Small restaurants that grill pieces of pork and vegetables over charcoal spend much of a cook's time turning them. They need a table-top charcoal grill with a rotisserie mesh basket, which tumbles the pieces over the fire while fat drains away.

A portion cooks for about ten minutes, all through service. One cook fills the basket and shuts it, puts it over the fire, and takes it out hot, using two gloved hands and no tools. Each grill is sold with one basket but must turn three, since kitchens add more. Their ordinary spits must fit too.

The grill stands on a steel table in a covered kitchen, under a hood. It is wiped, never hosed. Parts that touch food must withstand washing. If food jams the basket, the drive must stop and restart only by hand.

The maker is a catering sheet-metal shop building 300 grills a year. Dies and moulds are ruled out, and welding is manual.

| Need | Target or limit |
|---|---|
| Baskets turned together | 3, each with 1.5 kg of food |
| One basket with its food | 3.5 kg at most |
| Smallest piece held | 15 mm |
| Turning speed | 8 to 20 rpm |
| Basket above the floor of the fire | 80 to 160 mm |
| Spit ends to be driven | 8 mm square |
| Basket door | opens at least 90°; stays shut against 50 N from inside |
| Grill, handles included | 1,050 wide, 950 deep, 550 mm high at most |
| Grill, empty | 60 kg at most, for two people to carry |
| Table under the fire | 80 °C at most |
| Supply | 220 V, 60 Hz, earthed |

# The design

**1. What the food and the cook load**

At worst, all the food hangs at the rim of a 160 mm drum: 1.5 kg × 9.81 × 0.08 m = 1.2 N m. Three baskets need 3.5 N m, plus a little friction.

The cook's lift is harder on the basket than the turning. He holds it out level by one end, so its weight levers on that end's shaft.

**2. A drum carried at both ends**

A flat clamped cage would not tumble the pieces, so I use a drum 160 across and 348 long. It holds about 6.4 litres, and 1.5 kg of loose pieces fills less than half. A 200 mm drum would add about 0.25 kg in its end plates alone, and the weight limit is already tight.

Hanging the drum from the drive alone would free the other end. But 3.5 kg acting 220 mm from the socket makes 7.6 N m, on a loose plug-in square. So the far end gets a support.

**3. Plug in, then drop in**

- The drive stub is 8 mm square bar with a pointed end. It enters an 8.5 mm socket by 18 mm.
- The idle shaft drops into an open 45° V notch, which centres it at the socket's height. A closed bearing would have to be threaded over the shaft each time.
- A collar 1.5 mm inside the support plate keeps the drum from walking out. Lifting the idle end by 1.2° frees it.
- The shaft screws into a nut welded inside the end plate and is locked by a second nut outside. At that nut's face the lift gives 3.1 kg × 9.81 × 0.181 m = 5.5 N m, or about 210 MPa at the root of the M8 thread. Type 304 yields near 200 MPa, so the shaft is tempered 420, which yields at 500 or more; fatigue at its thread, with the food slid to the far end, must still be worked out, and the shaft made thicker if it falls short.
- A 50 mm disc doubles each end plate round its hub. Plates and discs are 1.5 mm thick: at 2 mm the loaded basket would weigh 3.54 kg, over its limit.
- The beech grip is 180 long, for two gloves, and starts 28 mm outside the rim.

**4. Mesh, lifters and door**

Welded 1.5 mm mesh leaves openings of 10.4 by 10.6 mm. Two folded lifters, 30 high, carry the food up until it rolls back. The door is a 120° strip of the drum on a 5 mm hinge rod. It opens 115°, where a horn on each cheek meets a stop rod.

**5. A latch that its own load keeps shut**

A turn-button holds by friction alone, and grease and turning work against that. I use a toggle with a sprung wire bail. Shut, the bail pulls 2.4 mm below the lever's pin, so more pull presses the lever down harder.

There is one latch at each end of the door. Held at one end only, the door could gape at the other and spill hot food on the cook. The bails are of X-750, a nickel spring alloy made for such heat, because stainless spring steel may relax over the fire.

A 50 N push at the middle of the door puts 50 × 65 / 106 = 31 N on the two latches together; at the door's free edge it puts 50 × 129 / 106 = 61 N, and near one end that latch takes almost all of it. Each bail's preload is estimated at 77 N.

**6. One motor for three baskets**

Three motors would mean three sets of wiring and protection beside the fire. Gears meshing directly at the stations' 203 mm spacing would reach 101 mm above the axes, where the drive box ends at 78, and neighbours would turn opposite ways.

One 25 W gearmotor drives three ANSI 25 chains over equal 18-tooth sprockets. It turns at 1,550 / 120 = 13 rpm and is rated 7.84 N m, about twice the need. The chain then pulls 3.5 N m / 18.3 mm = 190 N. An eccentric takes up each chain's slack.

A 0.3 A breaker, reset by hand, answers a jam. One jam therefore stops all three baskets.

**7. Keeping the fire from the drive and the table**

A motor on the firebox wall would take the fire's heat directly. The drive gets its own box, 12 mm from the rim and 16 mm from the wall, so that air rises between them. A 25 mm calcium silicate board lines the box's hot face. A thermostat runs the fan above 45 °C even with the motor off.

The firebox floor carries the same board and stands on 100 mm legs. The boards are in strips, because a full-width one would not pass the 394 mm drawer opening.

**8. Coals and ash**

The coals lie in a lift-out tray with a slotted floor, 110 mm below the drum. An ash drawer beneath it admits air through its front. Tray rails and drawer runners are welded at one end only and grow through windows at the other.

All folded pans are 1.5 mm stainless 304. At 2 mm they would gain some 9 kg and bring the grill close to its 60 kg limit.

**Making, at 300 a year**

- Pans, drive box: laser-cut, folded, corners TIG-welded. Flanges are 17 mm or more, long enough for the press brake.
- Cover: punched and louvred on the turret, then folded.
- End plates, cheeks, support plate: laser-cut, with clearance on pins.
- Latch base, lever and keeper: laser-cut and formed over mandrels, holes clear of the bends.
- Bails, rods and handles: bent or straightened wire and rod. The bails are then age-hardened.
- Rims and rails: sawn tube. The welded frame breathes through a 3 mm hole in each rim cap, the drive rim through a side left unwelded.
- Shaft, spindles, grip: turned. The spindles' sockets are broached from a 9.2 mm pilot with chip room behind.
- Tensioners: sawn from phenolic laminate rod and drilled off centre.
- Bought: mesh, boards, gearmotor, chains, sprockets, graphite-plugged bronze bushes, legs, electrical parts and fasteners.

**Assembly**

1. Weld disc, hub nut and latch base to the idle end plate; weld on rods, lifter and mesh, then the other end plate with its disc, stub and latch base.
2. Weld the door, fit its hinge rod, and weld on the keepers to a gauge. Passivate.
3. Rivet the levers, spring in the bails, and fit shaft and grip.
4. Weld firebox, runners, rails, rims and support plate; screw in the legs.
5. Bolt on the drive box; fit board, carrier, spindles, motor, chains and tensioners.
6. Wire it, test the earth, close the cover.
7. Slide in the floor boards, then drawer, tray and basket.

**Check against the brief**

| Target | Verdict |
|---|---|
| Three baskets, 1.5 kg each | Met: 3.5 N m plus friction, against 7.84 |
| Loaded basket 3.5 kg | Met: 1.5 + 1.88 = 3.38 kg |
| Holds 15 mm pieces | Met: openings 10.6 mm at most |
| 8 to 20 rpm | Met: 13 |
| 80 to 160 mm above the fire's floor | Met: 110 at the mesh, 106 at the door's horns |
| 8 mm square spits | Met at the driven end: 8.5 mm socket, 17 deep. To be tested at the free end, where the bare square turns in the drum's notch, 16 mm deep: its middle stands (4 + 5.66) / 2 / sin 22.5° = 12.6 to 5.66 / tan 22.5° = 13.7 mm above the V's point, so it bobs 1 mm, and its edges may wear the plate; if so, the spit needs a round sleeve |
| Door opens 90° | Met: 115° |
| Door holds 50 N | To be tested on aged bails: 61 N at worst on one latch, against an estimated 77 N |
| 1,050 × 950 × 550 mm | Met: about 940 × 835 × 480 |
| 60 kg | Met: about 49 kg |
| Table 80 °C | To be tested: estimate 55 to 70 °C |
| 220 V, 60 Hz, earthed | Met: fused, two-pole switch, earth studs |
| Jam stops the drive, restart by hand | To be tested: the breaker must trip before the motor's own protector, which may reset itself; if not, fit a lower-rated one |
| Food parts washable | Met: all stainless, 304 but for the shaft's 420 |
| Gloved hands, no tools | To be tested on the 16 mm latch levers; wider tabs if gloves slip |

**What must be tested before release**

- The fire may relax even these bails' preload, and the door could then spill hot food on the cook. The 50 N test must be run on bails that have aged over the fire.
- End plates of 1.5 mm flex about (2 / 1.5)³ = 2.4 times as far as 2 mm ones would. Their flexing in the one-ended lift must be tested.

**Weak spots still open**

- The stub's point and the socket's lead-in leave only about 9 mm of the stub's full corners in contact, and about 7 with the drum pushed out to its collar. If a long run rounds them, the stub must reach deeper.
- The shaft runs dry in its notch, so the softer plate will wear; if the same run shows the shaft sinking, it needs replaceable notches.
- In a power cut the fan stops, and the tensioners may reach an estimated 105 °C, against 120 °C for their laminate. The capacitor bears only 85 °C: its heat must be measured too, and a hotter-rated one fitted if it passes that.
- The drive box sheds splashes but is not built for rain or a hose, which the brief doesn't ask.

design.py (build123d, millimetres) builds the pieces and their assembly, and ends with product, the parts list, where each made piece names the folder of its shop programs. Its other words: bodies: what moves as one, the first standing still; joins: how the copies of a body hold; joints: a tree, each at 0 in the pose drawn; after: joints that move first; holds_by: the pair that keeps a setting, or hand, or load; stops: copies that meet at the end of a range; couples: gears, screws, belts and cables; followers: pushed along until they touch; cables: drawn only; order: each copy with the way it comes from, and how far; show: about six seconds of the product at work; comes_out: pulls right out; bends: pressed aside as the other moves; in_place: wound, tied or threaded where it sits; carries: the load of its use; yearly: how many are made in a year; spec: the ratings, loads, sizes and flows of such a product; turn: leaves its place by turning. Part 1 of 2:

FILE: design.py
"""Charcoal drum grill: a wire-mesh basket turns over the coals at one of three chain-driven stations."""
from math import cos, degrees, radians, sin, sqrt, tan

from build123d import *


SHEET, PLATE = 1.5, 4  # sheet is bent at an inside radius of one thickness
BEND, CORNER_GAP = 2 * SHEET, 0.4
M4_HOLE, M6_HOLE, M8_HOLE, M8_CLOSE, WASHER_T, M8_NUT = 4.5, 6.6, 9, 8.4, 1.6, 6.8
LOCK_NUTS = {4: (0.7, 7, 4.2), 8: (1.25, 13, 8)}  # DIN 980, all metal: pitch, flats, height
BOARD = 25  # calcium silicate under the fire and behind the drive box's face
CENTRE_DEPTH = 2.5  # centre holes of turned pieces

# Firebox: the front and back rims run on beside the drive box; air rises through the gap between the box and the drive rim
BOX_L, BOX_TOP, BOX_DEPTH, BOX_GAP = 690, 78, 170, 12
WELL_X, WELL_Y, RIM_W, RIM_H, RIM_R, RIM_Z = 452, BOX_L + 2, 30, 20, 2, 335
IDLE_RIM_L, END_RIM_L = WELL_Y + RIM_W, WELL_X + 1.5 * RIM_W + BOX_GAP + BOX_DEPTH
AXIS_Z = RIM_Z + 42
FLOOR_Z, WALL_INSET, WELD_NUT_H = 100, 4, 10  # the floor stands on standard 100 mm appliance legs
WALL_SPACER_D, WALL_SPACER_BORE, WALL_GAP = 18, 10, WALL_INSET + BOX_GAP
FIREBOX_X, FIREBOX_Y = (well + 2 * (RIM_W - WALL_INSET) for well in (WELL_X, WELL_Y))
RAIL_L, RUNNER_L = FIREBOX_X + SHEET, FIREBOX_Y + SHEET
FEET = [(x, y) for x in (-225, 225) for y in (-340, 340)]
SUPPORT_L, SUPPORT_ABOVE, SUPPORT_R, NOTCH_ANGLE, NOTCH_ROOT, NOTCH_LIP = 680, 8, 15, 45, 1.5, 6
TRAY_X, TRAY_Y, TRAY_FLANGE, TRAY_TOP = 370, 616, 25, AXIS_Z - 112
TRAY_H, GRATE_SLOT, GRATE_PITCH, GRATE_COUNT = 80, (70, 8), (85, 35), (4, 16)
TRAY_PLAY, DRAWER_PLAY = 6, 2  # on each side, room to grow with the heat
RAILS_AT = [(side * ((TRAY_Y + RIM_W) / 2 + TRAY_PLAY), TRAY_TOP - SHEET - RIM_H / 2) for side in (-1, 1)]
STOP_W, STOP_H, STOP_FACE, STOP_AT = 16, 20, 6, (TRAY_X / 2 + 2, TRAY_Y / 2 + 14)  # they keep the tray clear of the sockets and the support plate
HANDLE_D, HANDLE_W, HANDLE_H, HANDLE_R, HANDLE_AT = 6, 140, 46, 12, TRAY_Y / 2 + 15
PULL_H = 80  # the drawer's pull stands so far off that it stays cool
HANDLE_PATH, PULL_PATH = ([(side * HANDLE_W / 2, 0, z) for side, z in ((-1, 0), (-1, h), (1, h), (1, 0))] for h in (HANDLE_H, PULL_H))
DRAWER_X, DRAWER_Y, DRAWER_H, DRAWER_Z = 390, 690, 40, FLOOR_Z + BOARD + 6
RUNNER, RUNNER_T, FRONT_LAP = 20, 3, 10
RUNNER_AT = (DRAWER_X / 2 + DRAWER_PLAY + RUNNER_T, DRAWER_Z - RUNNER_T)
FLOOR_BOARD, SIDE_BOARD = (358, FIREBOX_Y - 2 * BEND), (69, 650)  # they go in by the drawer's opening, the narrow ones under the runners
AIR_SLOT, AIR_PITCH, AIR_COUNT = (90, 8), (270, 14), (2, 2)

# Drum: its angles count from the middle of the door
DRUM_D, DRUM_L, DRUM_X, DRUM_POSE, END_T = 160, 348, 6, 20, 1.5
WIRE, WIRE_PLAY, WIRES, HOOPS, HOOP_INSET, SET_DOWN = 1.5, 0.1, 42, 29, 4, 0.2  # welded mesh of 12 mm pitch, whose wires sink into each other
MESH_R = (DRUM_D - WIRE) / 2
HOOP_R = MESH_R - WIRE + SET_DOWN
ROD_D, ROD_HOLE, DOOR_ROD_AT, SHELL_ROD_AT, HOOP_LAP = 5, 5.3, 60, 67, 1  # edge rods, and the angle by which the mesh laps them
ROD_R = HOOP_R - (ROD_D + WIRE) / 2
HOOP_PLACES = [(k / (HOOPS - 1) - 0.5) * (DRUM_L - 2 * HOOP_INSET) for k in range(HOOPS)]
WIRE_ANGLES = [k * 360 / WIRES for k in range(-WIRES, WIRES)]
SHELL_WIRES = [a for a in WIRE_ANGLES if SHELL_ROD_AT < a < 360 - SHELL_ROD_AT]
DOOR_WIRES = [a for a in WIRE_ANGLES if round(abs(a)) < DOOR_ROD_AT]
DOOR_GAP, CHEEK_CHORD, DOOR_OPEN, HORN_AT, HORN_R = 0.5, 31.5, 115, -55, 4
INSIDE_L, DOOR_L = DRUM_L - 2 * END_T, DRUM_L + 2 * (DOOR_GAP + SHEET)
DOOR_ROD_L, DOOR_LIFTER_L = DOOR_L + ROD_D, INSIDE_L - 3
LIFTER_H, LIFTER_FOOT, LIFTER_AT = 30, 10, -8
SQUARE, STUB_L, STUB_INSIDE, POINT_D, POINT_ANGLE = 8, 67.5, END_T + 2, 5.5, 20  # standard 8 mm square spit drive, pointed so that it can tilt in its socket
DISC_D, AXLE_HOLE = 50, SQUARE + 0.2  # a disc doubles each end plate round its square hole
SHAFT_D, SHAFT_THREAD, SHAFT_INSIDE = 8, 23, 2 * END_T + WELD_NUT_H
SHANK_D, SHAFT_L, COLLAR_W, COLLAR_GAP, NECK_W = 12, 229, 3, 1.5, 14  # the neck is wide enough for the drum to be pushed home and to grow
DRUM_LIFT = 1.2  # the collar keeps the stub in its socket until the drum is tilted so far
NECK_AT = (WELL_X - DRUM_L) / 2 + DRUM_X - PLATE - COLLAR_GAP + SHAFT_INSIDE
GRIP_D, GRIP_L, GRIP_BORE_L, GRIP_CHAMFER, GRIP_PIN = 30, 180, 100, 3, 4  # long enough for two hands

# Toggle latch: places count along it from the lever's pin, heights from the end plate; shut, the bail pulls 2.4 mm below the pin
LATCH_AT, LATCH_T, PIN_D, PIN_HOLE, PIN_H, EYE_R = (14, -41), 1, 2.5, 2.7, 7, 4
LEVER_W, LEVER_H, LEVER_NOSE, LEVER_SIDE, LEVER_L, LEVER_OPEN = 16, 13, 2, 25, 33, 105
BASE_W, BASE_L = 13.5, 16
KEEPER_W, KEEPER_FOOT, KEEPER_TIP, KEEPER_BEND, KEEPER_H, HOOK_AT = 12, 15, 3, 120, DOOR_GAP + SHEET, 26
BAIL_D, BAIL_W, BAIL_R, BAIL_END, BAIL_PIVOT, BAIL_BOW = 2, 23, 4, 8, (-9, 4.5), ((-2, 11.5), (20, 12))
BAIL_PRELOAD = 2  # degrees that each bend of the bow is drawn open when shut: 0.5 mm, more than the play of the pins
BAIL_HOOK = (HOOK_AT + (BAIL_D + WIRE_PLAY) / 2, KEEPER_H + BEND)
BAIL_SIDE = [(BAIL_PIVOT[0], BAIL_W / 2 - BAIL_END, BAIL_PIVOT[1]), *[(x, BAIL_W / 2, z) for x, z in (BAIL_PIVOT, *BAIL_BOW, BAIL_HOOK)]]
BAIL_PATH = BAIL_SIDE + [(x, -y, z) for x, y, z in reversed(BAIL_SIDE)]

# Drive: places are (along the box, up) from the middle socket, depths count from the box's face; the chains run behind the carrier, open to the cover
BOX_H, BOX_LIP, COVER_INSET = 258, 20, 11
BOX_MID, THROUGH_LIPS = BOX_TOP - BOX_H / 2, BOX_H - 2 * BOX_LIP - 4
CHAIN_P, ROLLER_D, CHAIN_INSIDE, CHAIN_W, CHAIN_H = 6.35, 3.3, 3.2, 7.6, 5.8  # ANSI 25 roller chain
TEETH, TOOTH_W, SPROCKET_D, SPROCKET_L, HUB_D = 18, 2.8, 39.8, 13, 28
PITCH_R, SET_SCREW_AT = CHAIN_P / 2 / sin(radians(180 / TEETH)), (SPROCKET_L + TOOTH_W) / 2
STATION, MOTOR_DROP = (pitches * CHAIN_P - 0.4 for pitches in (32, 14))  # short of whole pitches; the tensioners take up the slack
STATIONS = [(-STATION, 0), (0, 0), (STATION, 0)]
FACE_BOLTS = [(x, y) for x in (-284, 0, 284) for y in (55, -31)]
WALL_BOLTS = [(x, y) for x in (-320, 320) for y in (-85, -160)]  # where corners and rails stiffen both walls
SOCKET_D, SOCKET_OUT, SOCKET_HOLE = 32, 42, 35
SOCKET_SQUARE, SOCKET_DEPTH, PILOT_D, PILOT_DEPTH, LEAD_IN_D = SQUARE + 0.5, 17, 9.2, 28, 14
SPACER_L, CARRIER_EDGE, TAB_W = 30, 13, 100
CARRIER_AT = SHEET + SPACER_L
CARRIER_BACK = CARRIER_AT + PLATE
BUSH_BORE, BUSH_D, BUSH_L, BUSH_NOSE, FLANGE_D, FLANGE_L, BUSH_PCD = 12, 20, 40, 22, 40, 6, 30
RUNNING_PLAY, END_PLAY, TAIL = 0.05, 0.2, 2
SOCKET_IN = CARRIER_AT - BUSH_NOSE - END_PLAY
ROWS = [SOCKET_IN + BUSH_L + 2 * END_PLAY + row * SPROCKET_L for row in (0, 1)]  # the first sprocket also keeps its spindle in the bush
SPINDLE_END = ROWS[1] + SPROCKET_L + TAIL
KEY, KEY_L, KEY_DEPTH = 4, 25, 2.5  # DIN 6885 A, and the same on the motor's shaft as sold
TENSIONER_D, TENSIONER_L, THROW = 40, 34, 12  # an eccentric on the slack strand of each chain
ON_CHAIN = PITCH_R + (CHAIN_H + TENSIONER_D) / 2 - THROW
TENSIONERS_AT = {(-STATION / 2, ON_CHAIN): 90, (STATION / 2, ON_CHAIN): 90, (-STATION - ON_CHAIN, -40): 180}
MOTOR_AT, MOTOR_SPACER_D, MOTOR_SPACER_BORE, MOTOR_SPACER_L = (-STATION, -MOTOR_DROP), 10, 6, 26
MOTOR_W, MOTOR_L, GEARBOX_L, MOTOR_OFFSET, MOTOR_PCD, MOTOR_BOSS = 80, 127.5, 48.5, 15, 94, 34  # standard 80 mm gearmotor face
MOTOR_SHAFT_D, MOTOR_SHAFT_L = 10, 32
FAN_AT, FAN_W, FAN_H, FAN_FLANGE, FAN_PITCH = (-70, 95), 120, 38, 4, 105  # standard 120 mm fan on the box's floor
INLET_SLOT, INLET_PITCH, INLET_COUNT = (50, 4), (54, 6), (2, 13)  # its finger guard
COVER_L, COVER_H, COVER_DEPTH = BOX_L - 2 * BOX_LIP, BOX_H - 2 * BOX_LIP, 25  # dished over the motor's end
COVER_SCREWS, COVER_HOLE = [(x, side * (BOX_H / 2 - COVER_INSET)) for x in (-300, 0, 300) for side in (-1, 1)], 5
GASKET_T, GASKET_GAP = 3, 2.2  # free and squeezed
LOUVRE_L, LOUVRE_W, LOUVRE_H, LOUVRE_PITCH, LOUVRE_COUNT, LOUVRE_ROWS = 80, 12, 6, (100, 20), (6, 3), (-60, 60)
SWITCH_AT, SWITCH_D = (55, 90), 10  # the second number of an electrical part's place is its depth
FUSE_AT, BREAKER_AT, FUSE_D, BUSH_FLAT = (0, 110), (35, 110), 12, 0.6  # a flat keeps each panel part from turning
GLAND_AT, GLAND_HOLE, CLINCH_HOLE, CAPACITOR_AT, THERMOSTAT_AT = (-130, 110), 16.5, 5.4, (-85, 110), (-40, 50)
EARTHS_AT, LUG_L = [(-290, 140), (-290, 90), (40, 135)], 16  # a stud each for the cord, the motor and the fan
P_CLIPS_AT, P_CLIP_EYE, STUD_D = [(-240, 120), (-40, 120)], (10, 5), 4  # on flush studs under the top, they keep the leads off the chains

UP = (Align.CENTER, Align.CENTER, Align.MIN)
DOWN = (Align.CENTER, Align.CENTER, Align.MAX)


def polar(radius, angle):
    return radius * cos(radians(angle)), radius * sin(radians(angle))


def folded(points, t=SHEET):
    """Section of a strip whose middle line runs through the points."""
    with BuildSketch() as section:
        with BuildLine():
            FilletPolyline(*points, radius=1.5 * t)
        trace(line_width=t)
    return section.sketch


def pan(x, y, height, lips=(0, 0)):
    """Sheet pan with welded corners. Lips on its x and y walls turn outward, or inward if negative."""
    with BuildPart() as part:
        for plane, wide, long, lip, short in ((Plane.XZ, x, y, lips[0], 0), (Plane.YZ, y, x, lips[1], SHEET + CORNER_GAP)):
            wall = (wide - SHEET) / 2
            top = [(wall, height - SHEET / 2), (wide / 2 + lip, height - SHEET / 2)] if lip else [(wall, height)]
            side = [(wall, SHEET / 2), *top]
            section = plane * folded([(-u, v) for u, v in reversed(side)] + side)
            walls = section.split(Plane.XY.offset(BEND), Keep.TOP)
            extrude(section, amount=long / 2 - BEND, both=True)
            extrude(walls, amount=long / 2 - short, both=True)
    return part.part


def wire(path, d):
    with BuildPart() as part:
        with BuildSketch(Plane(path @ 0, z_dir=path % 0)):
            Circle(d / 2)
        sweep(path=path)
    return part.part


def centre_hole(end):
    return Pos(Z=end) * Cone(0, CENTRE_DEPTH * tan(radians(30)), CENTRE_DEPTH, align=DOWN, mode=Mode.PRIVATE)


def make_rod(d, length):
    with BuildPart() as part:
        Cylinder(d / 2, length)
    return part.part


def make_ring(bore, outside, length):
    with BuildPart() as part:
        Cylinder(outside / 2, length, align=UP)
        Hole(bore / 2)
    return part.part


# ---- Firebox

def make_tube(length, mitres=(0, 0)):
    with BuildPart() as part:
        with BuildSketch(Plane.YZ):
            RectangleRounded(RIM_W, RIM_H, RIM_R)
            RectangleRounded(RIM_W - 2 * SHEET, RIM_H - 2 * SHEET, RIM_R - SHEET, mode=Mode.SUBTRACT)
        extrude(amount=length / 2 + RIM_W, both=True)
        for end, mitre in zip((-1, 1), mitres):
            split(bisect_by=Plane((end * length / 2, 0, 0), z_dir=(end, -tan(radians(mitre)), 0)), keep=Keep.BOTTOM)
    return part.part


def make_rim_cap():  # its hole vents the welded frame
    with BuildPart() as part:
        with BuildSketch():
            RectangleRounded(RIM_W, RIM_H, RIM_R)
            Circle(1.5, mode=Mode.SUBTRACT)
        extrude(amount=SHEET)
    return part.part


def make_firebox():
    with BuildPart() as part:
        add(pan(FIREBOX_X, FIREBOX_Y, RIM_Z - RIM_H - FLOOR_Z))
        with Locations(*[(x, y, SHEET) for x, y in FEET]):
            Hole(M8_HOLE / 2)
        with BuildSketch(Plane.YZ):
            with Locations(*[(y, AXIS_Z - FLOOR_Z + z) for y, z in WALL_BOLTS]):
                Circle(M8_HOLE / 2)
        extrude(amount=FIREBOX_X, mode=Mode.SUBTRACT)
        with BuildSketch(Plane.YZ):  # the tray's rails are welded at one end and grow through these windows when hot
            with Locations(*[(y, z - FLOOR_Z + 0.5) for y, z in RAILS_AT]):
                RectangleRounded(RIM_W + 1, RIM_H + 1, RIM_R)
        extrude(amount=-FIREBOX_X, mode=Mode.SUBTRACT)
        with BuildSketch(Plane.XZ):  # and so do the drawer's runners
            with Locations(*[(side * (RUNNER_AT[0] - RUNNER / 2), RUNNER_AT[1] - FLOOR_Z + RUNNER / 2 + 0.5) for side in (-1, 1)]):
                Rectangle(RUNNER + 1, RUNNER + 1)
        extrude(amount=-FIREBOX_Y, mode=Mode.SUBTRACT)
        with BuildSketch(Plane.XZ):  # opening for the ash drawer
            with Locations((0, DRAWER_Z - FLOOR_Z + DRAWER_H / 2)):
                RectangleRounded(DRAWER_X + 2 * DRAWER_PLAY, DRAWER_H + 2 * DRAWER_PLAY, 1)
        extrude(amount=FIREBOX_Y, mode=Mode.SUBTRACT)
    return part.part


def make_support_plate():
    apex = SHAFT_D / 2 / sin(radians(NOTCH_ANGLE / 2))
    mouth = (apex + SUPPORT_ABOVE) * tan(radians(NOTCH_ANGLE / 2))
    with BuildPart() as part:
        with BuildSketch() as outline:
            with Locations((0, SUPPORT_ABOVE)):
                Rectangle(SUPPORT_L, SUPPORT_ABOVE + AXIS_Z - RIM_Z + RIM_H, align=(Align.CENTER, Align.MAX))
            fillet(outline.vertices().group_by(Axis.Y)[-1], SUPPORT_R)
            with Locations(*STATIONS):
                Polygon((0, -apex), (mouth, SUPPORT_ABOVE), (-mouth, SUPPORT_ABOVE), align=None, mode=Mode.SUBTRACT)
            fillet(outline.vertices().group_by(Axis.Y)[1], NOTCH_ROOT)
            fillet(outline.vertices().group_by(Axis.Y)[-1].sort_by(Axis.X)[1:-1], NOTCH_LIP)
        extrude(amount=PLATE)
    return part.part


def make_tray():
    with BuildPart() as part:
        add(pan(TRAY_X, TRAY_Y, TRAY_H, (TRAY_FLANGE, TRAY_FLANGE)))
        with BuildSketch():  # the slotted floor is the grate
            with GridLocations(*GRATE_PITCH, *GRATE_COUNT):
                SlotOverall(*GRATE_SLOT)
        extrude(amount=SHEET, mode=Mode.SUBTRACT)
    return part.part


def make_tray_stop():  # its slope leads the tray in
    with BuildPart() as part:
        with BuildSketch():
            Polygon((0, 0), (STOP_W, 0), (STOP_W, STOP_H), (STOP_W / 2, STOP_H), (0, STOP_FACE), align=None)
        extrude(amount=PLATE / 2, both=True)
    return part.part


def make_handle(corners=HANDLE_PATH):
    with BuildLine() as path:
        FilletPolyline(*corners, radius=HANDLE_R)
    return wire(path.wire(), HANDLE_D)


def make_runner():
    with BuildPart() as part:
        with BuildSketch():
            Rectangle(RUNNER, RUNNER_T, align=Align.MIN)
            Rectangle(RUNNER_T, RUNNER, align=Align.MIN)
        extrude(amount=RUNNER_L / 2, both=True)
    return part.part


def make_drawer():
    with BuildPart() as part:
        add(pan(DRAWER_X, DRAWER_Y, DRAWER_H))
        with BuildSketch(Plane.XZ):
            with Locations((0, DRAWER_H / 2)), GridLocations(*AIR_PITCH, *AIR_COUNT):
                SlotOverall(*AIR_SLOT)
        extrude(amount=DRAWER_Y, mode=Mode.SUBTRACT)
    return part.part


def make_drawer_front():
    with BuildPart() as part:
        with BuildSketch():
            RectangleRounded(DRAWER_X + 2 * FRONT_LAP, DRAWER_H + 2 * FRONT_LAP, 4)
            with GridLocations(*AIR_PITCH, *AIR_COUNT):
                SlotOverall(*AIR_SLOT, mode=Mode.SUBTRACT)
        extrude(amount=SHEET)
    return part.part


# ---- Drum

def mesh_bed(wire_angles, play=0):
    """The stretch of a rim that is cut back for the mesh to lie on."""
    with BuildSketch() as bed:
        with BuildLine(mode=Mode.PRIVATE) as middle:
            CenterArc((0, 0), MESH_R + WIRE / 4, wire_angles[0], wire_angles[-1] - wire_angles[0])
        SlotArc(middle.edge(), 1.5 * WIRE + 2 * play)
    return bed.sketch


def make_end_plate():
    with BuildPart() as part:
        with BuildSketch():
            Circle(DRUM_D / 2)
            Rectangle(AXLE_HOLE, AXLE_HOLE, mode=Mode.SUBTRACT)
            add([mesh_bed(SHELL_WIRES), mesh_bed(DOOR_WIRES, 0.5)], mode=Mode.SUBTRACT)
            with Locations(polar(ROD_R, -SHELL_ROD_AT), polar(ROD_R, -DOOR_ROD_AT)):  # stop rod and hinge
                Circle(ROD_HOLE / 2, mode=Mode.SUBTRACT)
            with Locations(polar(ROD_R, DOOR_ROD_AT)):  # the door's free rod shuts on this notch's floor
                SlotCenterPoint((2 * ROD_D, -1), (0.5, 0), ROD_D + 1, mode=Mode.SUBTRACT)
        extrude(amount=END_T)
    return part.part


def make_hub_disc():
    with BuildPart() as part:
        with BuildSketch():
            Circle(DISC_D / 2)
            Rectangle(AXLE_HOLE, AXLE_HOLE, mode=Mode.SUBTRACT)
        extrude(amount=END_T)
    return part.part


def make_cheek():
    hinge = Vector(polar(ROD_R, -DOOR_ROD_AT))
    reach = Vector(polar(ROD_R, -SHELL_ROD_AT)) - hinge
    with BuildPart() as part:
        with BuildSketch() as outline:
            Circle(DRUM_D / 2)
            split(bisect_by=Plane.YZ.offset(CHEEK_CHORD))
            fillet(outline.vertices().sort_by(Axis.Y)[-1], 2)
            with Locations(polar(DRUM_D / 2, HORN_AT)):  # the open door lands on the stop rod with this horn
                Circle(HORN_R)
            with BuildLine(mode=Mode.PRIVATE) as swing:  # the stop rod's way round the hinge, with 0.5 of room
                CenterArc(hinge, reach.length, 180, Vector(-1, 0).get_angle(reach) + DOOR_OPEN - degrees(0.5 / reach.length))
            SlotArc(swing.edge(), ROD_D + 1, mode=Mode.SUBTRACT)
            add(mesh_bed(DOOR_WIRES), mode=Mode.SUBTRACT)
            with Locations(polar(ROD_R, -DOOR_ROD_AT), polar(ROD_R, DOOR_ROD_AT)):
                Circle(ROD_HOLE / 2, mode=Mode.SUBTRACT)
        extrude(amount=SHEET)
    return part.part


def make_mesh(length, first_rod, last_rod, wire_angles):  # one panel, rolled to lie on its two edge rods
    with BuildPart() as part:
        with BuildSketch(Plane.XZ.rotated((0, 0, first_rod - HOOP_LAP))):
            with Locations(*[(HOOP_R, z) for z in HOOP_PLACES]):
                Circle(WIRE / 2)
        revolve(axis=Axis.Z, revolution_arc=last_rod - first_rod + 2 * HOOP_LAP)
        with Locations(*[Rot(Z=a) * Pos(X=MESH_R) for a in wire_angles]):
            Cylinder(WIRE / 2, length)
    return part.part


def make_lifter(length, corner=0):  # the foot lies under the hoops, the blade carries the food up
    blade = -LIFTER_FOOT / 2 - 1.5 * SHEET
    with BuildPart() as part:
        with BuildSketch(Plane.XZ):
            add(folded([(LIFTER_FOOT / 2, SHEET / 2), (blade, SHEET / 2), (blade, LIFTER_H)]))
        extrude(amount=length / 2, both=True)
        if corner:
            fillet(part.edges().filter_by(Axis.X).group_by(Axis.Z)[-1], corner)
    return part.part


def make_door_lifter():  # hands meet its corners when the door is open
    return make_lifter(DOOR_LIFTER_L, 10)


def grip_pin_hole(z):
    return Pos(Z=z) * Cylinder(GRIP_PIN / 2, 2 * GRIP_D, rotation=(0, 90, 0), mode=Mode.PRIVATE)

def make_idle_shaft():  # its collar runs inside the support plate
    with BuildPart() as part:
        add(stack((SHAFT_D, 0, SHAFT_L), (SHANK_D, NECK_AT - COLLAR_W, NECK_AT), (SHANK_D, NECK_AT + NECK_W, SHAFT_L)))
        chamfer([part.edges().sort_by(Axis.Z)[end] for end in (0, -1)], 1)
        add([centre_hole(0).rotate(Axis.X, 180), grip_pin_hole(SHAFT_L - GRIP_BORE_L / 2)], mode=Mode.SUBTRACT)
    return part.part


def make_grip():
    with BuildPart() as part:
        Cylinder(GRIP_D / 2, GRIP_L, align=UP)
        chamfer(part.edges().filter_by(GeomType.CIRCLE), GRIP_CHAMFER)
        Cylinder(SHANK_D / 2, GRIP_BORE_L, align=UP, mode=Mode.SUBTRACT)
        add(grip_pin_hole(GRIP_BORE_L / 2), mode=Mode.SUBTRACT)
    return part.part

def make_stub():
    with BuildPart() as part:
        Box(SQUARE, SQUARE, STUB_L, align=UP)
        Cone(POINT_D / 2 + STUB_L * tan(radians(POINT_ANGLE)), POINT_D / 2, STUB_L, align=UP, mode=Mode.INTERSECT)
    return part.part


# ---- Latch

def make_latch_base():
    wall, floor = (BASE_W - LATCH_T) / 2, LATCH_T / 2
    with BuildPart() as part:
        with BuildSketch(Plane.YZ):
            add(folded([(-wall, PIN_H + EYE_R), (-wall, floor), (wall, floor), (wall, PIN_H + EYE_R)], LATCH_T))
        extrude(amount=EYE_R, both=True)
        with BuildSketch(Plane.XZ):
            SlotCenterPoint((0, 0), (0, PIN_H), 2 * EYE_R)
            with Locations((0, PIN_H)):
                Circle(PIN_HOLE / 2, mode=Mode.SUBTRACT)
        extrude(amount=BASE_W, both=True, mode=Mode.INTERSECT)
        with BuildSketch():
            RectangleRounded(BASE_L, BASE_W - 4 * LATCH_T, 2, align=(Align.MAX, Align.CENTER))
        extrude(amount=LATCH_T)
    return part.part


def make_lever():
    wall, web, side_h = (LEVER_W - LATCH_T) / 2, LEVER_H - LATCH_T / 2, LEVER_H - 2 * LATCH_T
    with BuildPart() as part:
        with BuildSketch(Plane.YZ.offset(EYE_R)):
            add(folded([(-wall, 0), (-wall, web), (wall, web), (wall, 0)], LATCH_T))
        extrude(amount=-EYE_R - LEVER_SIDE)
        with BuildSketch(Plane.XZ):
            Polygon((-LEVER_SIDE, 0), (-EYE_R, 0), (EYE_R, PIN_H / 2), (EYE_R, PIN_H + 2), (LEVER_NOSE, side_h), (LEVER_NOSE, LEVER_H), (-LEVER_SIDE, LEVER_H), align=None)
            with Locations((0, PIN_H)):
                Circle(PIN_HOLE / 2, mode=Mode.SUBTRACT)
            with Locations(BAIL_PIVOT):
                Circle(BAIL_D / 2 + 0.1, mode=Mode.SUBTRACT)
        extrude(amount=LEVER_W, both=True, mode=Mode.INTERSECT)
        with BuildSketch(Plane.XY.offset(LEVER_H)):  # thumb tab, with a relief behind each side
            Rectangle(LEVER_L - 3, LEVER_W - 4 * LATCH_T, align=(Align.MAX, Align.CENTER))
            with Locations((-LEVER_L, 0)):
                RectangleRounded(LEVER_L - LEVER_SIDE - LATCH_T, LEVER_W, 2, align=(Align.MIN, Align.CENTER))
        extrude(amount=-LATCH_T)
    return part.part


def make_bail():  # the bow in its legs is the latch's spring; it is stretched most in passing centre, and little when shut
    with BuildLine() as path:
        FilletPolyline(*BAIL_PATH, radius=BAIL_R)
    return wire(path.wire(), BAIL_D)


def make_keeper():
    lead = 1.5 * SHEET * tan(radians(KEEPER_BEND / 2))
    corner = Vector(SHEET - lead, SHEET / 2)
    with BuildPart() as part:
        with BuildSketch(Plane.XZ):
            add(folded([(KEEPER_FOOT, SHEET / 2), corner, corner + Vector(polar(lead + KEEPER_TIP, 180 - KEEPER_BEND))]))
        extrude(amount=KEEPER_W / 2, both=True)
    return part.part


# ---- Drive

FAN_HOLES = [(x * FAN_PITCH / 2, y * FAN_PITCH / 2) for x in (-1, 1) for y in (-1, 1)]


def on_top(along, depth):
    return Pos(along, BOX_TOP - SHEET, depth) * Rot(X=-90)


def on_end(up, depth):
    return Pos(-BOX_L / 2, up, depth) * Rot(Y=-90)


def flatted(d, low, high):
    """The bush of a panel part, or the hole for it."""
    with BuildPart() as part:
        add(stack((d, low, high)))
        split(bisect_by=Plane.YZ.offset(d / 2 - BUSH_FLAT), keep=Keep.BOTTOM)
    return part.part


def make_drive_box():
    with BuildPart() as part:
        with Locations((0, BOX_MID)):
            add(pan(BOX_L, BOX_H, BOX_DEPTH, (0, -BOX_LIP)))
        for places, d, depth in ((STATIONS, SOCKET_HOLE, SHEET), (FACE_BOLTS, M8_CLOSE, SHEET), (WALL_BOLTS, M8_HOLE, SHEET),
                                 ([(x, BOX_MID + y) for x, y in COVER_SCREWS], CLINCH_HOLE, BOX_DEPTH)):
            with BuildSketch(Plane.XY.offset(depth)):
                with Locations(*places):
                    Circle(d / 2)
            extrude(amount=-SHEET, mode=Mode.SUBTRACT)
        for place, d in ((on_top(*SWITCH_AT), SWITCH_D), (on_end(*FUSE_AT), FUSE_D), (on_end(*BREAKER_AT), FUSE_D)):
            add(place * flatted(d + 0.3, -SHEET, SHEET), mode=Mode.SUBTRACT)
        for place, d in ((on_end(*GLAND_AT), GLAND_HOLE), (on_end(*CAPACITOR_AT), M4_HOLE), *[(on_top(*at), STUD_D) for at in P_CLIPS_AT]):
            add(place * stack((d, -SHEET, SHEET)), mode=Mode.SUBTRACT)
        with BuildSketch(Plane.XZ.offset(BOX_H - BOX_TOP)):  # cool air comes in from below and leaves by the cover
            with Locations(*EARTHS_AT, *[Pos(FAN_AT) * Pos(hole) for hole in FAN_HOLES]):
                Circle(M4_HOLE / 2)
            with Locations(FAN_AT), GridLocations(*INLET_PITCH, *INLET_COUNT):
                SlotOverall(*INLET_SLOT)
        extrude(amount=-SHEET, mode=Mode.SUBTRACT)
    return part.part


def louvre():
    """The room under a hood that opens downward."""
    with BuildPart() as part:
        with BuildSketch(Plane.XZ.offset(LOUVRE_W / 2)):
            Trapezoid(LOUVRE_L, LOUVRE_H, 45, align=(Align.CENTER, Align.MIN), rotation=180)
        extrude(amount=-LOUVRE_W)
        split(bisect_by=Plane((0, LOUVRE_W / 2, 0), z_dir=(0, -LOUVRE_H, LOUVRE_W)))
    return part.part


def make_cover(rows=LOUVRE_ROWS):
    with BuildPart() as part:
        add(pan(COVER_L, COVER_H, COVER_DEPTH, (BOX_LIP, BOX_LIP - BEND)))
        with Locations(*[(x, y, COVER_DEPTH) for x, y in COVER_SCREWS]):
            Hole(COVER_HOLE / 2)
        for row in rows:
            for z, mode in ((0, Mode.ADD), (SHEET, Mode.SUBTRACT)):
                with Locations((0, row, z)), GridLocations(*LOUVRE_PITCH, *LOUVRE_COUNT):
                    add(louvre(), mode=mode)
    return part.part


BUSH_SCREWS = [polar(BUSH_PCD / 2, angle) for angle in (90, 210, 330)]
MOTOR_HOLES = [(u, v - MOTOR_OFFSET) for u, v in (polar(MOTOR_PCD / 2, angle) for angle in (45, 135, 225, 315))]
CARRIER_TAPS = {4: [(x + u, y + v) for x, y in STATIONS for u, v in BUSH_SCREWS] + [THERMOSTAT_AT],
                5: [(MOTOR_AT[0] + u, MOTOR_AT[1] + v) for u, v in MOTOR_HOLES], 6: list(TENSIONERS_AT)}


def make_carrier(taps=CARRIER_TAPS):  # carries the whole drive; its close holes keep the sockets in the middle of theirs
    (left, low), (right, high) = min(FACE_BOLTS), max(FACE_BOLTS)
    with BuildPart() as part:
        with BuildSketch() as outline:
            with Locations((0, (low + high) / 2)):
                Rectangle(right - left + 2 * CARRIER_EDGE, high - low + 2 * CARRIER_EDGE)
            with Locations((MOTOR_AT[0], high + CARRIER_EDGE)):
                Rectangle(TAB_W, THROUGH_LIPS, align=(Align.CENTER, Align.MAX))
            fillet(outline.vertices(), 6)
            for d, places in ((M8_CLOSE, FACE_BOLTS), (BUSH_D + 0.2, STATIONS), (2 * MOTOR_SHAFT_D, [MOTOR_AT]), *taps.items()):
                with Locations(*places):
                    Circle(d / 2, mode=Mode.SUBTRACT)
        extrude(amount=PLATE)
    return part.part


def make_wall_spacer():  # keeps the air gap between the firebox and the drive box
    return make_ring(WALL_SPACER_BORE, WALL_SPACER_D, WALL_GAP)


def make_motor_spacer():
    return make_ring(MOTOR_SPACER_BORE, MOTOR_SPACER_D, MOTOR_SPACER_L)


def make_tensioner():
    with BuildPart() as part:
        with Locations((THROW, 0)):
            Cylinder(TENSIONER_D / 2, TENSIONER_L, align=UP)
        Hole(M6_HOLE / 2)
    return part.part


def make_key(length=KEY_L):
    with BuildPart() as part:
        with BuildSketch(Plane.YZ):
            SlotOverall(length, KEY, 90)
        extrude(amount=KEY)
    return part.part


def make_spindle():
    with BuildPart() as part:
        add(stack((SOCKET_D, -SOCKET_OUT, SOCKET_IN), (BUSH_BORE - RUNNING_PLAY, SOCKET_IN, SPINDLE_END)))
        chamfer(part.edges().sort_by(Axis.Z)[0], 1)
        chamfer(part.edges().sort_by(Axis.Z)[-1], 0.5)
        add(centre_hole(SPINDLE_END), mode=Mode.SUBTRACT)
        with Locations((BUSH_BORE / 2 - KEY_DEPTH, 0, ROWS[1])):
            add(make_key(), mode=Mode.SUBTRACT)
        mouth = Plane.XY.offset(-SOCKET_OUT)
        with Locations(mouth.reverse()):
            CounterSinkHole(PILOT_D / 2, LEAD_IN_D / 2, PILOT_DEPTH, 90)
        with BuildSketch(mouth):
            Rectangle(SOCKET_SQUARE, SOCKET_SQUARE)
        extrude(amount=SOCKET_DEPTH, mode=Mode.SUBTRACT)
    return part.part


# ---- Bought parts

def hexagon(flats, height):
    with BuildPart() as part:
        with BuildSketch():
            RegularPolygon(flats / 2, 6, major_radius=False)
        extrude(amount=height)
        with BuildSketch(Plane.XZ):
            Polygon((0, 0), (flats / 2, 0), (flats / 2 + height / 2, height / 2), (flats / 2, height), (0, height), align=None)
        revolve(axis=Axis.Z, mode=Mode.INTERSECT)
    return part.part


def make_nut(d, flats, height):
    with BuildPart() as part:
        add(hexagon(flats, height))
        Hole(d / 2)
    return part.part


def make_weld_nut():
    with BuildPart() as part:
        add(hexagon(13, WELD_NUT_H))
        Cylinder(11.25, 2, align=UP)
        Hole(4)
    return part.part


def make_bolt(d, length, flats, head):
    with BuildPart() as part:
        add(hexagon(flats, head))
        Cylinder(d / 2, length, align=DOWN)
    return part.part


def stack(*steps, bore=0):
    """A round part from (diameter, from, to) steps."""
    with BuildPart() as part:
        for d, low, high in steps:
            with Locations((0, 0, low)):
                Cylinder(d / 2, high - low, align=UP)
        if bore:
            Hole(bore / 2)
    return part.part


def make_rivet():
    with BuildPart() as part:
        Cylinder(PIN_D / 2, LEVER_W, align=DOWN)
        with BuildSketch(Plane.XZ):
            Ellipse(2.2, 1.5)
            Rectangle(3, 2, align=Align.MIN, mode=Mode.INTERSECT)
        mirror(revolve(axis=Axis.Z), Plane.XY.offset(-LEVER_W / 2))
    return part.part


def make_board(length, width, middle=0, holes=()):
    with BuildPart() as part:
        with BuildSketch():
            with Locations((0, middle)):
                Rectangle(length, width)
            for d, places in holes:
                with Locations(*places):
                    Circle(d / 2, mode=Mode.SUBTRACT)
        extrude(amount=BOARD)
    return part.part


def make_gasket():
    with BuildPart() as part:
        with BuildSketch():
            Rectangle(BOX_L, BOX_H - 2 * BEND)
            Rectangle(COVER_L, COVER_H, mode=Mode.SUBTRACT)
            with Locations(*COVER_SCREWS):
                Circle(COVER_HOLE / 2, mode=Mode.SUBTRACT)
        extrude(amount=-GASKET_T)
    return part.part


def make_bush():
    with BuildPart() as part:
        add(stack((BUSH_D, 0, BUSH_L), (FLANGE_D, BUSH_NOSE + PLATE, BUSH_NOSE + PLATE + FLANGE_L), bore=BUSH_BORE))
        with Locations(*BUSH_SCREWS):
            Hole(M4_HOLE / 2)
    return part.part


def make_sprocket(bore):
    with BuildPart() as part:
        Cylinder(HUB_D / 2, SPROCKET_L, align=UP)
        with BuildSketch():
            Circle(SPROCKET_D / 2)
            with PolarLocations(PITCH_R + 0.5, TEETH, 90):
                Circle(ROLLER_D / 2 + 0.55, mode=Mode.SUBTRACT)
        extrude(amount=TOOTH_W)
        Hole(bore / 2)
        Box(bore / 2 - KEY_DEPTH + KEY + 0.3, KEY, SPROCKET_L, align=(Align.MIN, Align.CENTER, Align.MIN), mode=Mode.SUBTRACT)
        with Locations(Plane((HUB_D / 2, 0, SET_SCREW_AT), z_dir=(1, 0, 0))):
            Hole(2, HUB_D / 2)
    return part.part


def make_chain(centres, phase):  # round two equal sprockets; its side plates are drawn as two taut bands
    links = round(centres / CHAIN_P)
    wrap = [(centres / 2 + u, v) for u, v in (polar(PITCH_R, (k + phase) * 360 / TEETH - 90) for k in range(TEETH // 2))]
    half = wrap + [(centres / 2 - (k + phase) * centres / links, PITCH_R) for k in range(links)]
    with BuildPart() as part:
        with BuildSketch(Plane.XY.offset(CHAIN_INSIDE / 2), Plane.XY.offset(-CHAIN_W / 2)):
            SlotCenterToCenter(centres, 2 * PITCH_R + CHAIN_H)
            SlotCenterToCenter(centres, 2 * PITCH_R - CHAIN_H, mode=Mode.SUBTRACT)
        extrude(amount=(CHAIN_W - CHAIN_INSIDE) / 2)
        with Locations(*half, *[(-x, -y) for x, y in half]):
            Cylinder(ROLLER_D / 2, CHAIN_INSIDE)
    return part.part


def make_motor():
    with BuildPart() as part:
        with Locations((0, -MOTOR_OFFSET)):
            Box(MOTOR_W, MOTOR_W, GEARBOX_L, align=UP)
            fillet(part.edges().filter_by(Axis.Z), 5)
            Cylinder(MOTOR_W / 2 - 0.25, MOTOR_L, align=UP)
        Cylinder(MOTOR_BOSS / 2, 3, align=DOWN)
        with Locations(*MOTOR_HOLES):
            Hole(5.5 / 2)
        Hole(MOTOR_SHAFT_D / 2 + 0.03, 20)
    return part.part


def make_motor_shaft():
    with BuildPart() as part:
        add(stack((MOTOR_SHAFT_D, -MOTOR_SHAFT_L, 19.9)))
        with Locations((MOTOR_SHAFT_D / 2 - KEY_DEPTH, 0, -MOTOR_SHAFT_L)):
            add(make_key(2 * KEY_L), mode=Mode.SUBTRACT)
    return part.part


def make_fan():  # frame, hub and struts without the blades
    with BuildPart() as part:
        with BuildSketch(Plane.XY, Plane.XY.offset(FAN_H - FAN_FLANGE)):
            RectangleRounded(FAN_W, FAN_W, 5)
            with Locations(*FAN_HOLES):
                Circle(2.2, mode=Mode.SUBTRACT)
        extrude(amount=FAN_FLANGE)
        Cylinder(FAN_W / 2 - 0.5, FAN_H, align=UP)
        Hole(FAN_W / 2 - 2.5)
        with Locations((0, 0, FAN_H)):
            Cylinder(28, FAN_H - FAN_FLANGE, align=DOWN)
            with PolarLocations(0, 2, 45, 180):
                Box(FAN_W, 5, 3, align=DOWN)
    return part.part


def make_switch():
    with BuildPart() as part:
        Box(32, 32, 36, align=DOWN)
        add(flatted(SWITCH_D, 0, 7))
        Hole(3.03, 10)
    return part.part


def make_switch_shaft():
    with BuildPart() as part:
        add(stack((6, -9.9, SHEET + 17)))
        with Locations((4.5, 0, SHEET + 7)):
            Box(6, 6, 10, align=UP, mode=Mode.SUBTRACT)
    return part.part


def make_knob():
    with BuildPart() as part:
        Cylinder(18, 20, align=UP)
        fillet(part.edges().sort_by(Axis.Z)[-1], 6)
        with PolarLocations(20.5, 8):
            Cylinder(4, 20, align=UP, mode=Mode.SUBTRACT)
        Cylinder(11, 6, align=UP, mode=Mode.SUBTRACT)
        with Locations((0, 0, -SHEET - 1)):
            add(make_switch_shaft(), mode=Mode.SUBTRACT)
    return part.part


def make_gland():
    with BuildPart() as part:
        add(hexagon(19, 3.5))
        add(stack((16, -8, 0), (15.2, 3.5, 25), (21.2, 5.5, 21)))
        Hole(5)
    return part.part


def make_fuse_holder():  # the overload breaker has the same outside
    with BuildPart() as part:
        add([stack((16, 0, 9)), flatted(FUSE_D, -10, 0), stack((10, -32, -10))])
    return part.part


def make_plug():  # CEE 7/4
    with BuildPart() as part:
        add(stack((36, 0, 35), (14, -20, 0)))
        with Locations((0, -9.5, 35), (0, 9.5, 35)):
            Cylinder(2.4, 19, align=UP)
    return part.part


def make_capacitor():
    with BuildPart() as part:
        Box(12, 12, 2, align=UP)
        Hole(2.2)
        with Locations((0, 19.5)):
            Box(37, 27, 18, align=UP)
    return part.part


def make_lug():
    with BuildPart() as part:
        add(make_ring(4.3, 8, 0.8))
        with Locations((-3, 0)):
            Box(LUG_L - 3, 3, 0.8, align=(Align.MAX, Align.CENTER, Align.MIN))
        with Locations(Pos(4 - LUG_L, 0, 2) * Rot(Y=90)):
            Cylinder(1.8, 8)
    return part.part


def make_p_clip():
    with BuildPart() as part:
        with BuildSketch(Plane.YZ):
            with Locations((-5, 0)):
                Rectangle(P_CLIP_EYE[0] + 5, 2, align=Align.MIN)
            with Locations(P_CLIP_EYE):
                Circle(4.9)
                Circle(4, mode=Mode.SUBTRACT)
        extrude(amount=5, both=True)
        Hole(2.2)
    return part.part


# ---- Where the sub-assemblies stand
RIM = Pos(Z=RIM_Z - RIM_H / 2)
END_RIMS = [RIM * Rot(X=a) * Pos((END_RIM_L - WELL_X - RIM_W) / 2, IDLE_RIM_L / 2) for a in (0, 180)]
DRUM = Plane((DRUM_X, 0, AXIS_Z), (0, *polar(1, DRUM_POSE)), (1, 0, 0)).location
FLIP = Rot(X=180)
IDLE_END = DRUM * Pos(Z=-DRUM_L / 2) * FLIP
GRIP = IDLE_END * Pos(Z=SHAFT_L - SHAFT_INSIDE - GRIP_BORE_L)
LATCHES = [IDLE_END * Pos(LATCH_AT), DRUM * Pos(LATCH_AT[0], -LATCH_AT[1], DRUM_L / 2)]  # one at each end of the door
FACE = Plane((WELL_X / 2 + RIM_W + BOX_GAP, 0, AXIS_Z), (0, 1, 0), (1, 0, 0)).location
MOTOR = FACE * Pos(*MOTOR_AT, CARRIER_BACK + MOTOR_SPACER_L)
SWITCH = FACE * on_top(*SWITCH_AT)
FUSE, BREAKER, GLAND = (FACE * on_end(*at) for at in (FUSE_AT, BREAKER_AT, GLAND_AT))
FAN, *EARTHS = (FACE * Pos(along, BOX_TOP - BOX_H + SHEET, depth) * Rot(X=-90) for along, depth in (FAN_AT, *EARTHS_AT))
P_CLIPS = [FACE * on_top(*at) * FLIP for at in P_CLIPS_AT]
CAPACITOR = FACE * on_end(*CAPACITOR_AT) * Pos(Z=-SHEET) * Rot(Y=180)
THERMOSTAT = FACE * Pos(*THERMOSTAT_AT, CARRIER_BACK)
TENSIONERS = [FACE * Pos(*at, CARRIER_BACK) * Rot(Z=angle) for at, angle in TENSIONERS_AT.items()]
LIPS = FACE * Pos(0, BOX_MID, BOX_DEPTH)
PLUG = Pos(300, -480, 18) * Rot(Y=-90)
DRAWER_FRONT = Pos(0, -FIREBOX_Y / 2, DRAWER_Z + DRAWER_H / 2) * Rot(X=90)
BUSHES = [FACE * Pos(at) for at in STATIONS]
SPINDLES = [at * Rot(Z=DRUM_POSE) for at in BUSHES]
SPROCKETS = [SPINDLES[station] * Pos(Z=ROWS[row]) for station, row in ((0, 0), (0, 1), (1, 0), (1, 1), (2, 0))]
MOTOR_SPROCKET = FACE * Pos(*MOTOR_AT, ROWS[0] + TOOTH_W) * FLIP
CHAIN_AT = [row + TOOTH_W / 2 for row in ROWS]
LIFTER = Rot(Z=LIFTER_AT) * Plane((sqrt((HOOP_R - WIRE / 2) ** 2 - (LIFTER_FOOT / 2) ** 2), 0, 0), (0, -1, 0), (-1, 0, 0)).location

if __name__ == "__main__":
    end_rim, rim_cap, rail, tray_stop = make_tube(END_RIM_L, (45, 0)), make_rim_cap(), make_tube(RAIL_L), make_tray_stop()
    handle, runner, end_plate, hub_disc, cheek = make_handle(), make_runner(), make_end_plate(), make_hub_disc(), make_cheek()
    door_rod, side_board, lug, p_clip, fuse_holder = make_rod(ROD_D, DOOR_ROD_L), make_board(*SIDE_BOARD), make_lug(), make_p_clip(), make_fuse_holder()
    spindle, bush, key, sprocket, tensioner = make_spindle(), make_bush(), make_key(), make_sprocket(BUSH_BORE), make_tensioner()
    latch_base, lever, rivet, bail, keeper = make_latch_base(), make_lever(), make_rivet(), make_bail(), make_keeper()

    spacer, wall_spacer, motor_spacer = make_nut(8, 13, SPACER_L), make_wall_spacer(), make_motor_spacer()
    washer, m6_washer, weld_nut = make_ring(8.4, 16, WASHER_T), make_ring(6.4, 12, WASHER_T), make_weld_nut()
    face_bolt, wall_bolt, m4_bolt, chain = make_bolt(8, 50, 13, 5.3), make_bolt(8, 30, 13, 5.3), make_bolt(4, 12, 7, 2.8), make_chain(STATION, 0)
    bush_screw, motor_bolt, tensioner_screw = stack((7, 0, 4), (4, -10, 0)), stack((8.5, 0, 5), (5, -80, 0)), stack((10, 0, 6), (6, -40, 0))
    set_screw, pan_screw, clinch_stud = stack((4, -6, 0)), stack((8, 0, 3.1), (4, -8, 0)), stack((STUD_D, 0, 10))
    earth_nut, fuse_nut = make_nut(4, 7, 3.2), make_nut(FUSE_D, 18, 6)
    lock_nut = {d: make_nut(d, flats, height) for d, (_, flats, height) in LOCK_NUTS.items()}
    clinch_nut, foot = stack((CLINCH_HOLE, -0.9, 0), (7.9, 0, 2), bore=4), stack((30, 0, 20), (40, 20, FLOOR_Z), (8, FLOOR_Z, FLOOR_Z + 15))
    over_key = Pos(KEY - KEY_DEPTH + 6, 0, SET_SCREW_AT) * Rot(Y=90)
    assembly = Compound(children=[
        RIM * Pos(X=-(WELL_X + RIM_W) / 2) * Rot(Z=90) * make_tube(IDLE_RIM_L, (45, 45)),  # Idle rim-1
        RIM * Pos(X=(WELL_X + RIM_W) / 2) * Rot(Z=90) * make_tube(WELL_Y),  # Drive rim-1
        *[at * end_rim for at in END_RIMS],  # End rim
        *[at * Pos(X=END_RIM_L / 2) * Plane.YZ.location * rim_cap for at in END_RIMS],  # Rim cap
        Pos(Z=FLOOR_Z) * make_firebox(),  # Firebox-1
        Pos(Z=FLOOR_Z + SHEET) * make_board(*FLOOR_BOARD),  # Floor board-1
        *[Pos(side * ((FIREBOX_X - SIDE_BOARD[0]) / 2 - BEND), 0, FLOOR_Z + SHEET) * side_board for side in (-1, 1)],  # Side board
        Pos(-WELL_X / 2, 0, AXIS_Z) * Plane.YZ.location * make_support_plate(),  # Support plate-1
        *[Pos((FIREBOX_X - RAIL_L) / 2 - SHEET, *at) * rail for at in RAILS_AT],  # Tray rail
        *[Rot(Z=a) * Pos(STOP_AT[0], side * STOP_AT[1], TRAY_TOP - SHEET) * Rot(X=90) * tray_stop for a in (0, 180) for side in (-1, 1)],  # Tray stop
        *[Pos(Y=(RUNNER_L - FIREBOX_Y) / 2 + SHEET) * Rot(Z=a) * Pos(-RUNNER_AT[0], 0, RUNNER_AT[1]) * Rot(X=90) * runner for a in (0, 180)],  # Runner
        *[Pos(*at, FLOOR_Z + SHEET) * weld_nut for at in FEET],  # Weld nut
        *[Pos(at) * foot for at in FEET],  # Foot
        Pos(Z=TRAY_TOP - TRAY_H) * make_tray(),  # Charcoal tray-1
        *[Pos(0, side * HANDLE_AT, TRAY_TOP) * handle for side in (-1, 1)],  # Handle
        Pos(0, (DRAWER_Y - FIREBOX_Y) / 2, DRAWER_Z) * make_drawer(),  # Ash drawer-1
        DRAWER_FRONT * make_drawer_front(),  # Drawer front-1
        DRAWER_FRONT * Pos(Z=SHEET) * make_handle(PULL_PATH),  # Drawer pull-1
        *[DRUM * Pos(Z=z) * end_plate for z in (-DRUM_L / 2, INSIDE_L / 2)],  # End plate
        *[DRUM * Pos(Z=z) * hub_disc for z in (-INSIDE_L / 2, DRUM_L / 2)],  # Hub disc
        DRUM * Pos(polar(ROD_R, SHELL_ROD_AT)) * make_rod(ROD_D, INSIDE_L),  # Shell rod-1
        DRUM * Pos(polar(ROD_R, -SHELL_ROD_AT)) * door_rod,  # Stop rod-1
        DRUM * make_mesh(DRUM_L, SHELL_ROD_AT, 360 - SHELL_ROD_AT, SHELL_WIRES),  # Shell mesh-1
        DRUM * Rot(Z=180) * LIFTER * make_lifter(INSIDE_L),  # Shell lifter-1
        DRUM * Pos(Z=DRUM_L / 2 - STUB_INSIDE) * make_stub(),  # Drive stub-1
        IDLE_END * Pos(Z=-SHAFT_INSIDE) * make_idle_shaft(),  # Idle shaft-1
        IDLE_END * Pos(Z=-2 * END_T) * FLIP * weld_nut,  # Hub nut-1
        IDLE_END * make_nut(8, 13, M8_NUT),  # Shaft nut-1
        GRIP * make_grip(),  # Grip-1
        GRIP * Pos(Z=GRIP_BORE_L / 2) * Rot(Y=90) * Pos(Z=1 - GRIP_D / 2) * make_ring(2.4, GRIP_PIN, GRIP_D - 2),  # Grip pin-1
        *[DRUM * Pos(Z=z) * cheek for z in (-DOOR_L / 2, DOOR_L / 2 - SHEET)],  # Door cheek
        *[DRUM * Pos(polar(ROD_R, a)) * door_rod for a in (-DOOR_ROD_AT, DOOR_ROD_AT)],  # Door rod
        DRUM * make_mesh(DOOR_L, -DOOR_ROD_AT, DOOR_ROD_AT, DOOR_WIRES),  # Door mesh-1
        DRUM * LIFTER * make_door_lifter(),  # Door lifter-1
        *[at * latch_base for at in LATCHES],  # Latch base
        *[at * lever for at in LATCHES],  # Latch lever
        *[at * Pos(0, LEVER_W / 2, PIN_H) * Rot(X=-90) * rivet for at in LATCHES],  # Latch rivet
        *[at * bail for at in LATCHES],  # Latch bail
        *[at * Pos(HOOK_AT, 0, KEEPER_H) * keeper for at in LATCHES],  # Latch keeper
        FACE * make_drive_box(),  # Drive box-1
        *[FACE * Pos(*at, -WALL_GAP) * wall_spacer for at in WALL_BOLTS],  # Wall spacer
        *[FACE * Pos(*at, -WALL_GAP - SHEET) * FLIP * wall_bolt for at in WALL_BOLTS],  # Wall bolt
        *[FACE * Pos(*at, SHEET) * washer for at in WALL_BOLTS],  # Wall washer
        *[FACE * Pos(*at, SHEET + WASHER_T) * lock_nut[8] for at in WALL_BOLTS],  # Wall nut
        *[FACE * Pos(at) * FLIP * washer for at in FACE_BOLTS],  # Face washer
        *[FACE * Pos(*at, -WASHER_T) * FLIP * face_bolt for at in FACE_BOLTS],  # Face bolt
        *[FACE * Pos(*at, SHEET) * spacer for at in FACE_BOLTS],  # Spacer
        FACE * Pos(Z=SHEET) * make_board(BOX_L - 2 * BEND, THROUGH_LIPS, BOX_TOP - BEND - THROUGH_LIPS / 2, ((38, STATIONS), (16, FACE_BOLTS), (24, WALL_BOLTS))),  # Face board-1
        *[FACE * Pos(*at, CARRIER_BACK) * lock_nut[8] for at in FACE_BOLTS],  # Carrier nut
        FACE * Pos(Z=CARRIER_AT) * make_carrier(),  # Carrier-1
        *[at * Pos(Z=CARRIER_AT - BUSH_NOSE) * bush for at in BUSHES],  # Bush
        *[at * Pos(*hole, CARRIER_BACK + FLANGE_L) * bush_screw for at in BUSHES for hole in BUSH_SCREWS],  # Bush screw
        *[at * spindle for at in SPINDLES],  # Spindle
        *[at * Pos(BUSH_BORE / 2 - KEY_DEPTH, 0, ROWS[1]) * key for at in SPINDLES],  # Key
        *[at * sprocket for at in SPROCKETS],  # Sprocket
        *[at * Pos(X=BUSH_BORE / 2) * over_key * set_screw for at in SPROCKETS],  # Set screw
        *[FACE * Pos(side * STATION / 2, 0, z) * chain for side, z in zip((-1, 1), reversed(CHAIN_AT))],  # Station chain
        FACE * Pos(MOTOR_AT[0], -MOTOR_DROP / 2, CHAIN_AT[0]) * Rot(Z=90) * make_chain(MOTOR_DROP, 0.5),  # Motor chain-1
        *[at * tensioner for at in TENSIONERS],  # Tensioner
        *[at * Pos(Z=TENSIONER_L) * m6_washer for at in TENSIONERS],  # Tensioner washer
        *[at * Pos(Z=TENSIONER_L + WASHER_T) * tensioner_screw for at in TENSIONERS],  # Tensioner screw
        MOTOR * make_motor(),  # Gearmotor-1
        MOTOR * make_motor_shaft(),  # Motor shaft-1
        MOTOR * Pos(MOTOR_SHAFT_D / 2 - KEY_DEPTH, 0, KEY_L / 2 - MOTOR_SHAFT_L) * key,  # Motor key-1
        MOTOR_SPROCKET * make_sprocket(MOTOR_SHAFT_D),  # Motor sprocket-1
        MOTOR_SPROCKET * Pos(X=MOTOR_SHAFT_D / 2) * over_key * set_screw,  # Motor set screw-1
        *[MOTOR * Pos(*at, -MOTOR_SPACER_L) * motor_spacer for at in MOTOR_HOLES],  # Motor spacer
        *[MOTOR * Pos(*at, GEARBOX_L) * motor_bolt for at in MOTOR_HOLES],  # Motor bolt
        *[at * Pos(Z=-SHEET) * clinch_stud for at in P_CLIPS],  # Clinch stud
        *[at * p_clip for at in P_CLIPS],  # Cable clip
        CAPACITOR * make_capacitor(),  # Capacitor-1
        CAPACITOR * Pos(Z=-SHEET) * FLIP * m4_bolt,  # Capacitor screw-1
        *[at * Pos(Z=2) * lock_nut[4] for at in (*P_CLIPS, CAPACITOR)],  # Stud nut
        THERMOSTAT * stack((16, 0, 12), (4, -6, 0)),  # Thermostat-1
        FAN * make_fan(),  # Fan-1
        *[FAN * Pos(*at, -SHEET) * FLIP * m4_bolt for at in FAN_HOLES],  # Fan bolt
        *[FAN * Pos(*at, FAN_FLANGE) * lock_nut[4] for at in FAN_HOLES],  # Fan nut
        SWITCH * make_switch(),  # Switch-1
        SWITCH * make_switch_shaft(),  # Switch shaft-1
        SWITCH * Pos(Z=SHEET) * make_nut(SWITCH_D, 16, 5),  # Switch nut-1
        SWITCH * Pos(Z=SHEET + 1) * make_knob(),  # Knob-1
        FUSE * fuse_holder,  # Fuse holder-1
        BREAKER * fuse_holder,  # Breaker-1
        *[at * Pos(Z=-SHEET) * FLIP * fuse_nut for at in (FUSE, BREAKER)],  # Fuse nut
        GLAND * make_gland(),  # Gland-1
        GLAND * Pos(Z=-SHEET) * FLIP * make_nut(16, 22, 5),  # Gland nut-1
        *[at * Pos(Z=-SHEET) * FLIP * m4_bolt for at in EARTHS],  # Earth stud
        *[at * earth_nut for at in EARTHS],  # Earth nut
        *[at * Pos(Z=3.2) * lug for at in EARTHS],  # Earth lug
        *[at * Pos(Z=4) * lock_nut[4] for at in EARTHS],  # Lug nut
        PLUG * make_plug(),  # Plug-1
        *[LIPS * Pos(*at, -SHEET) * FLIP * clinch_nut for at in COVER_SCREWS],  # Clinch nut
        LIPS * Pos(Z=GASKET_GAP) * make_gasket(),  # Cover gasket-1
        LIPS * Pos(Z=GASKET_GAP + COVER_DEPTH) * Rot(Y=180) * make_cover(),  # Cover-1
        *[LIPS * Pos(*at, GASKET_GAP + SHEET) * pan_screw for at in COVER_SCREWS],  # Cover screw
    ])

STAINLESS = "stainless steel 304"
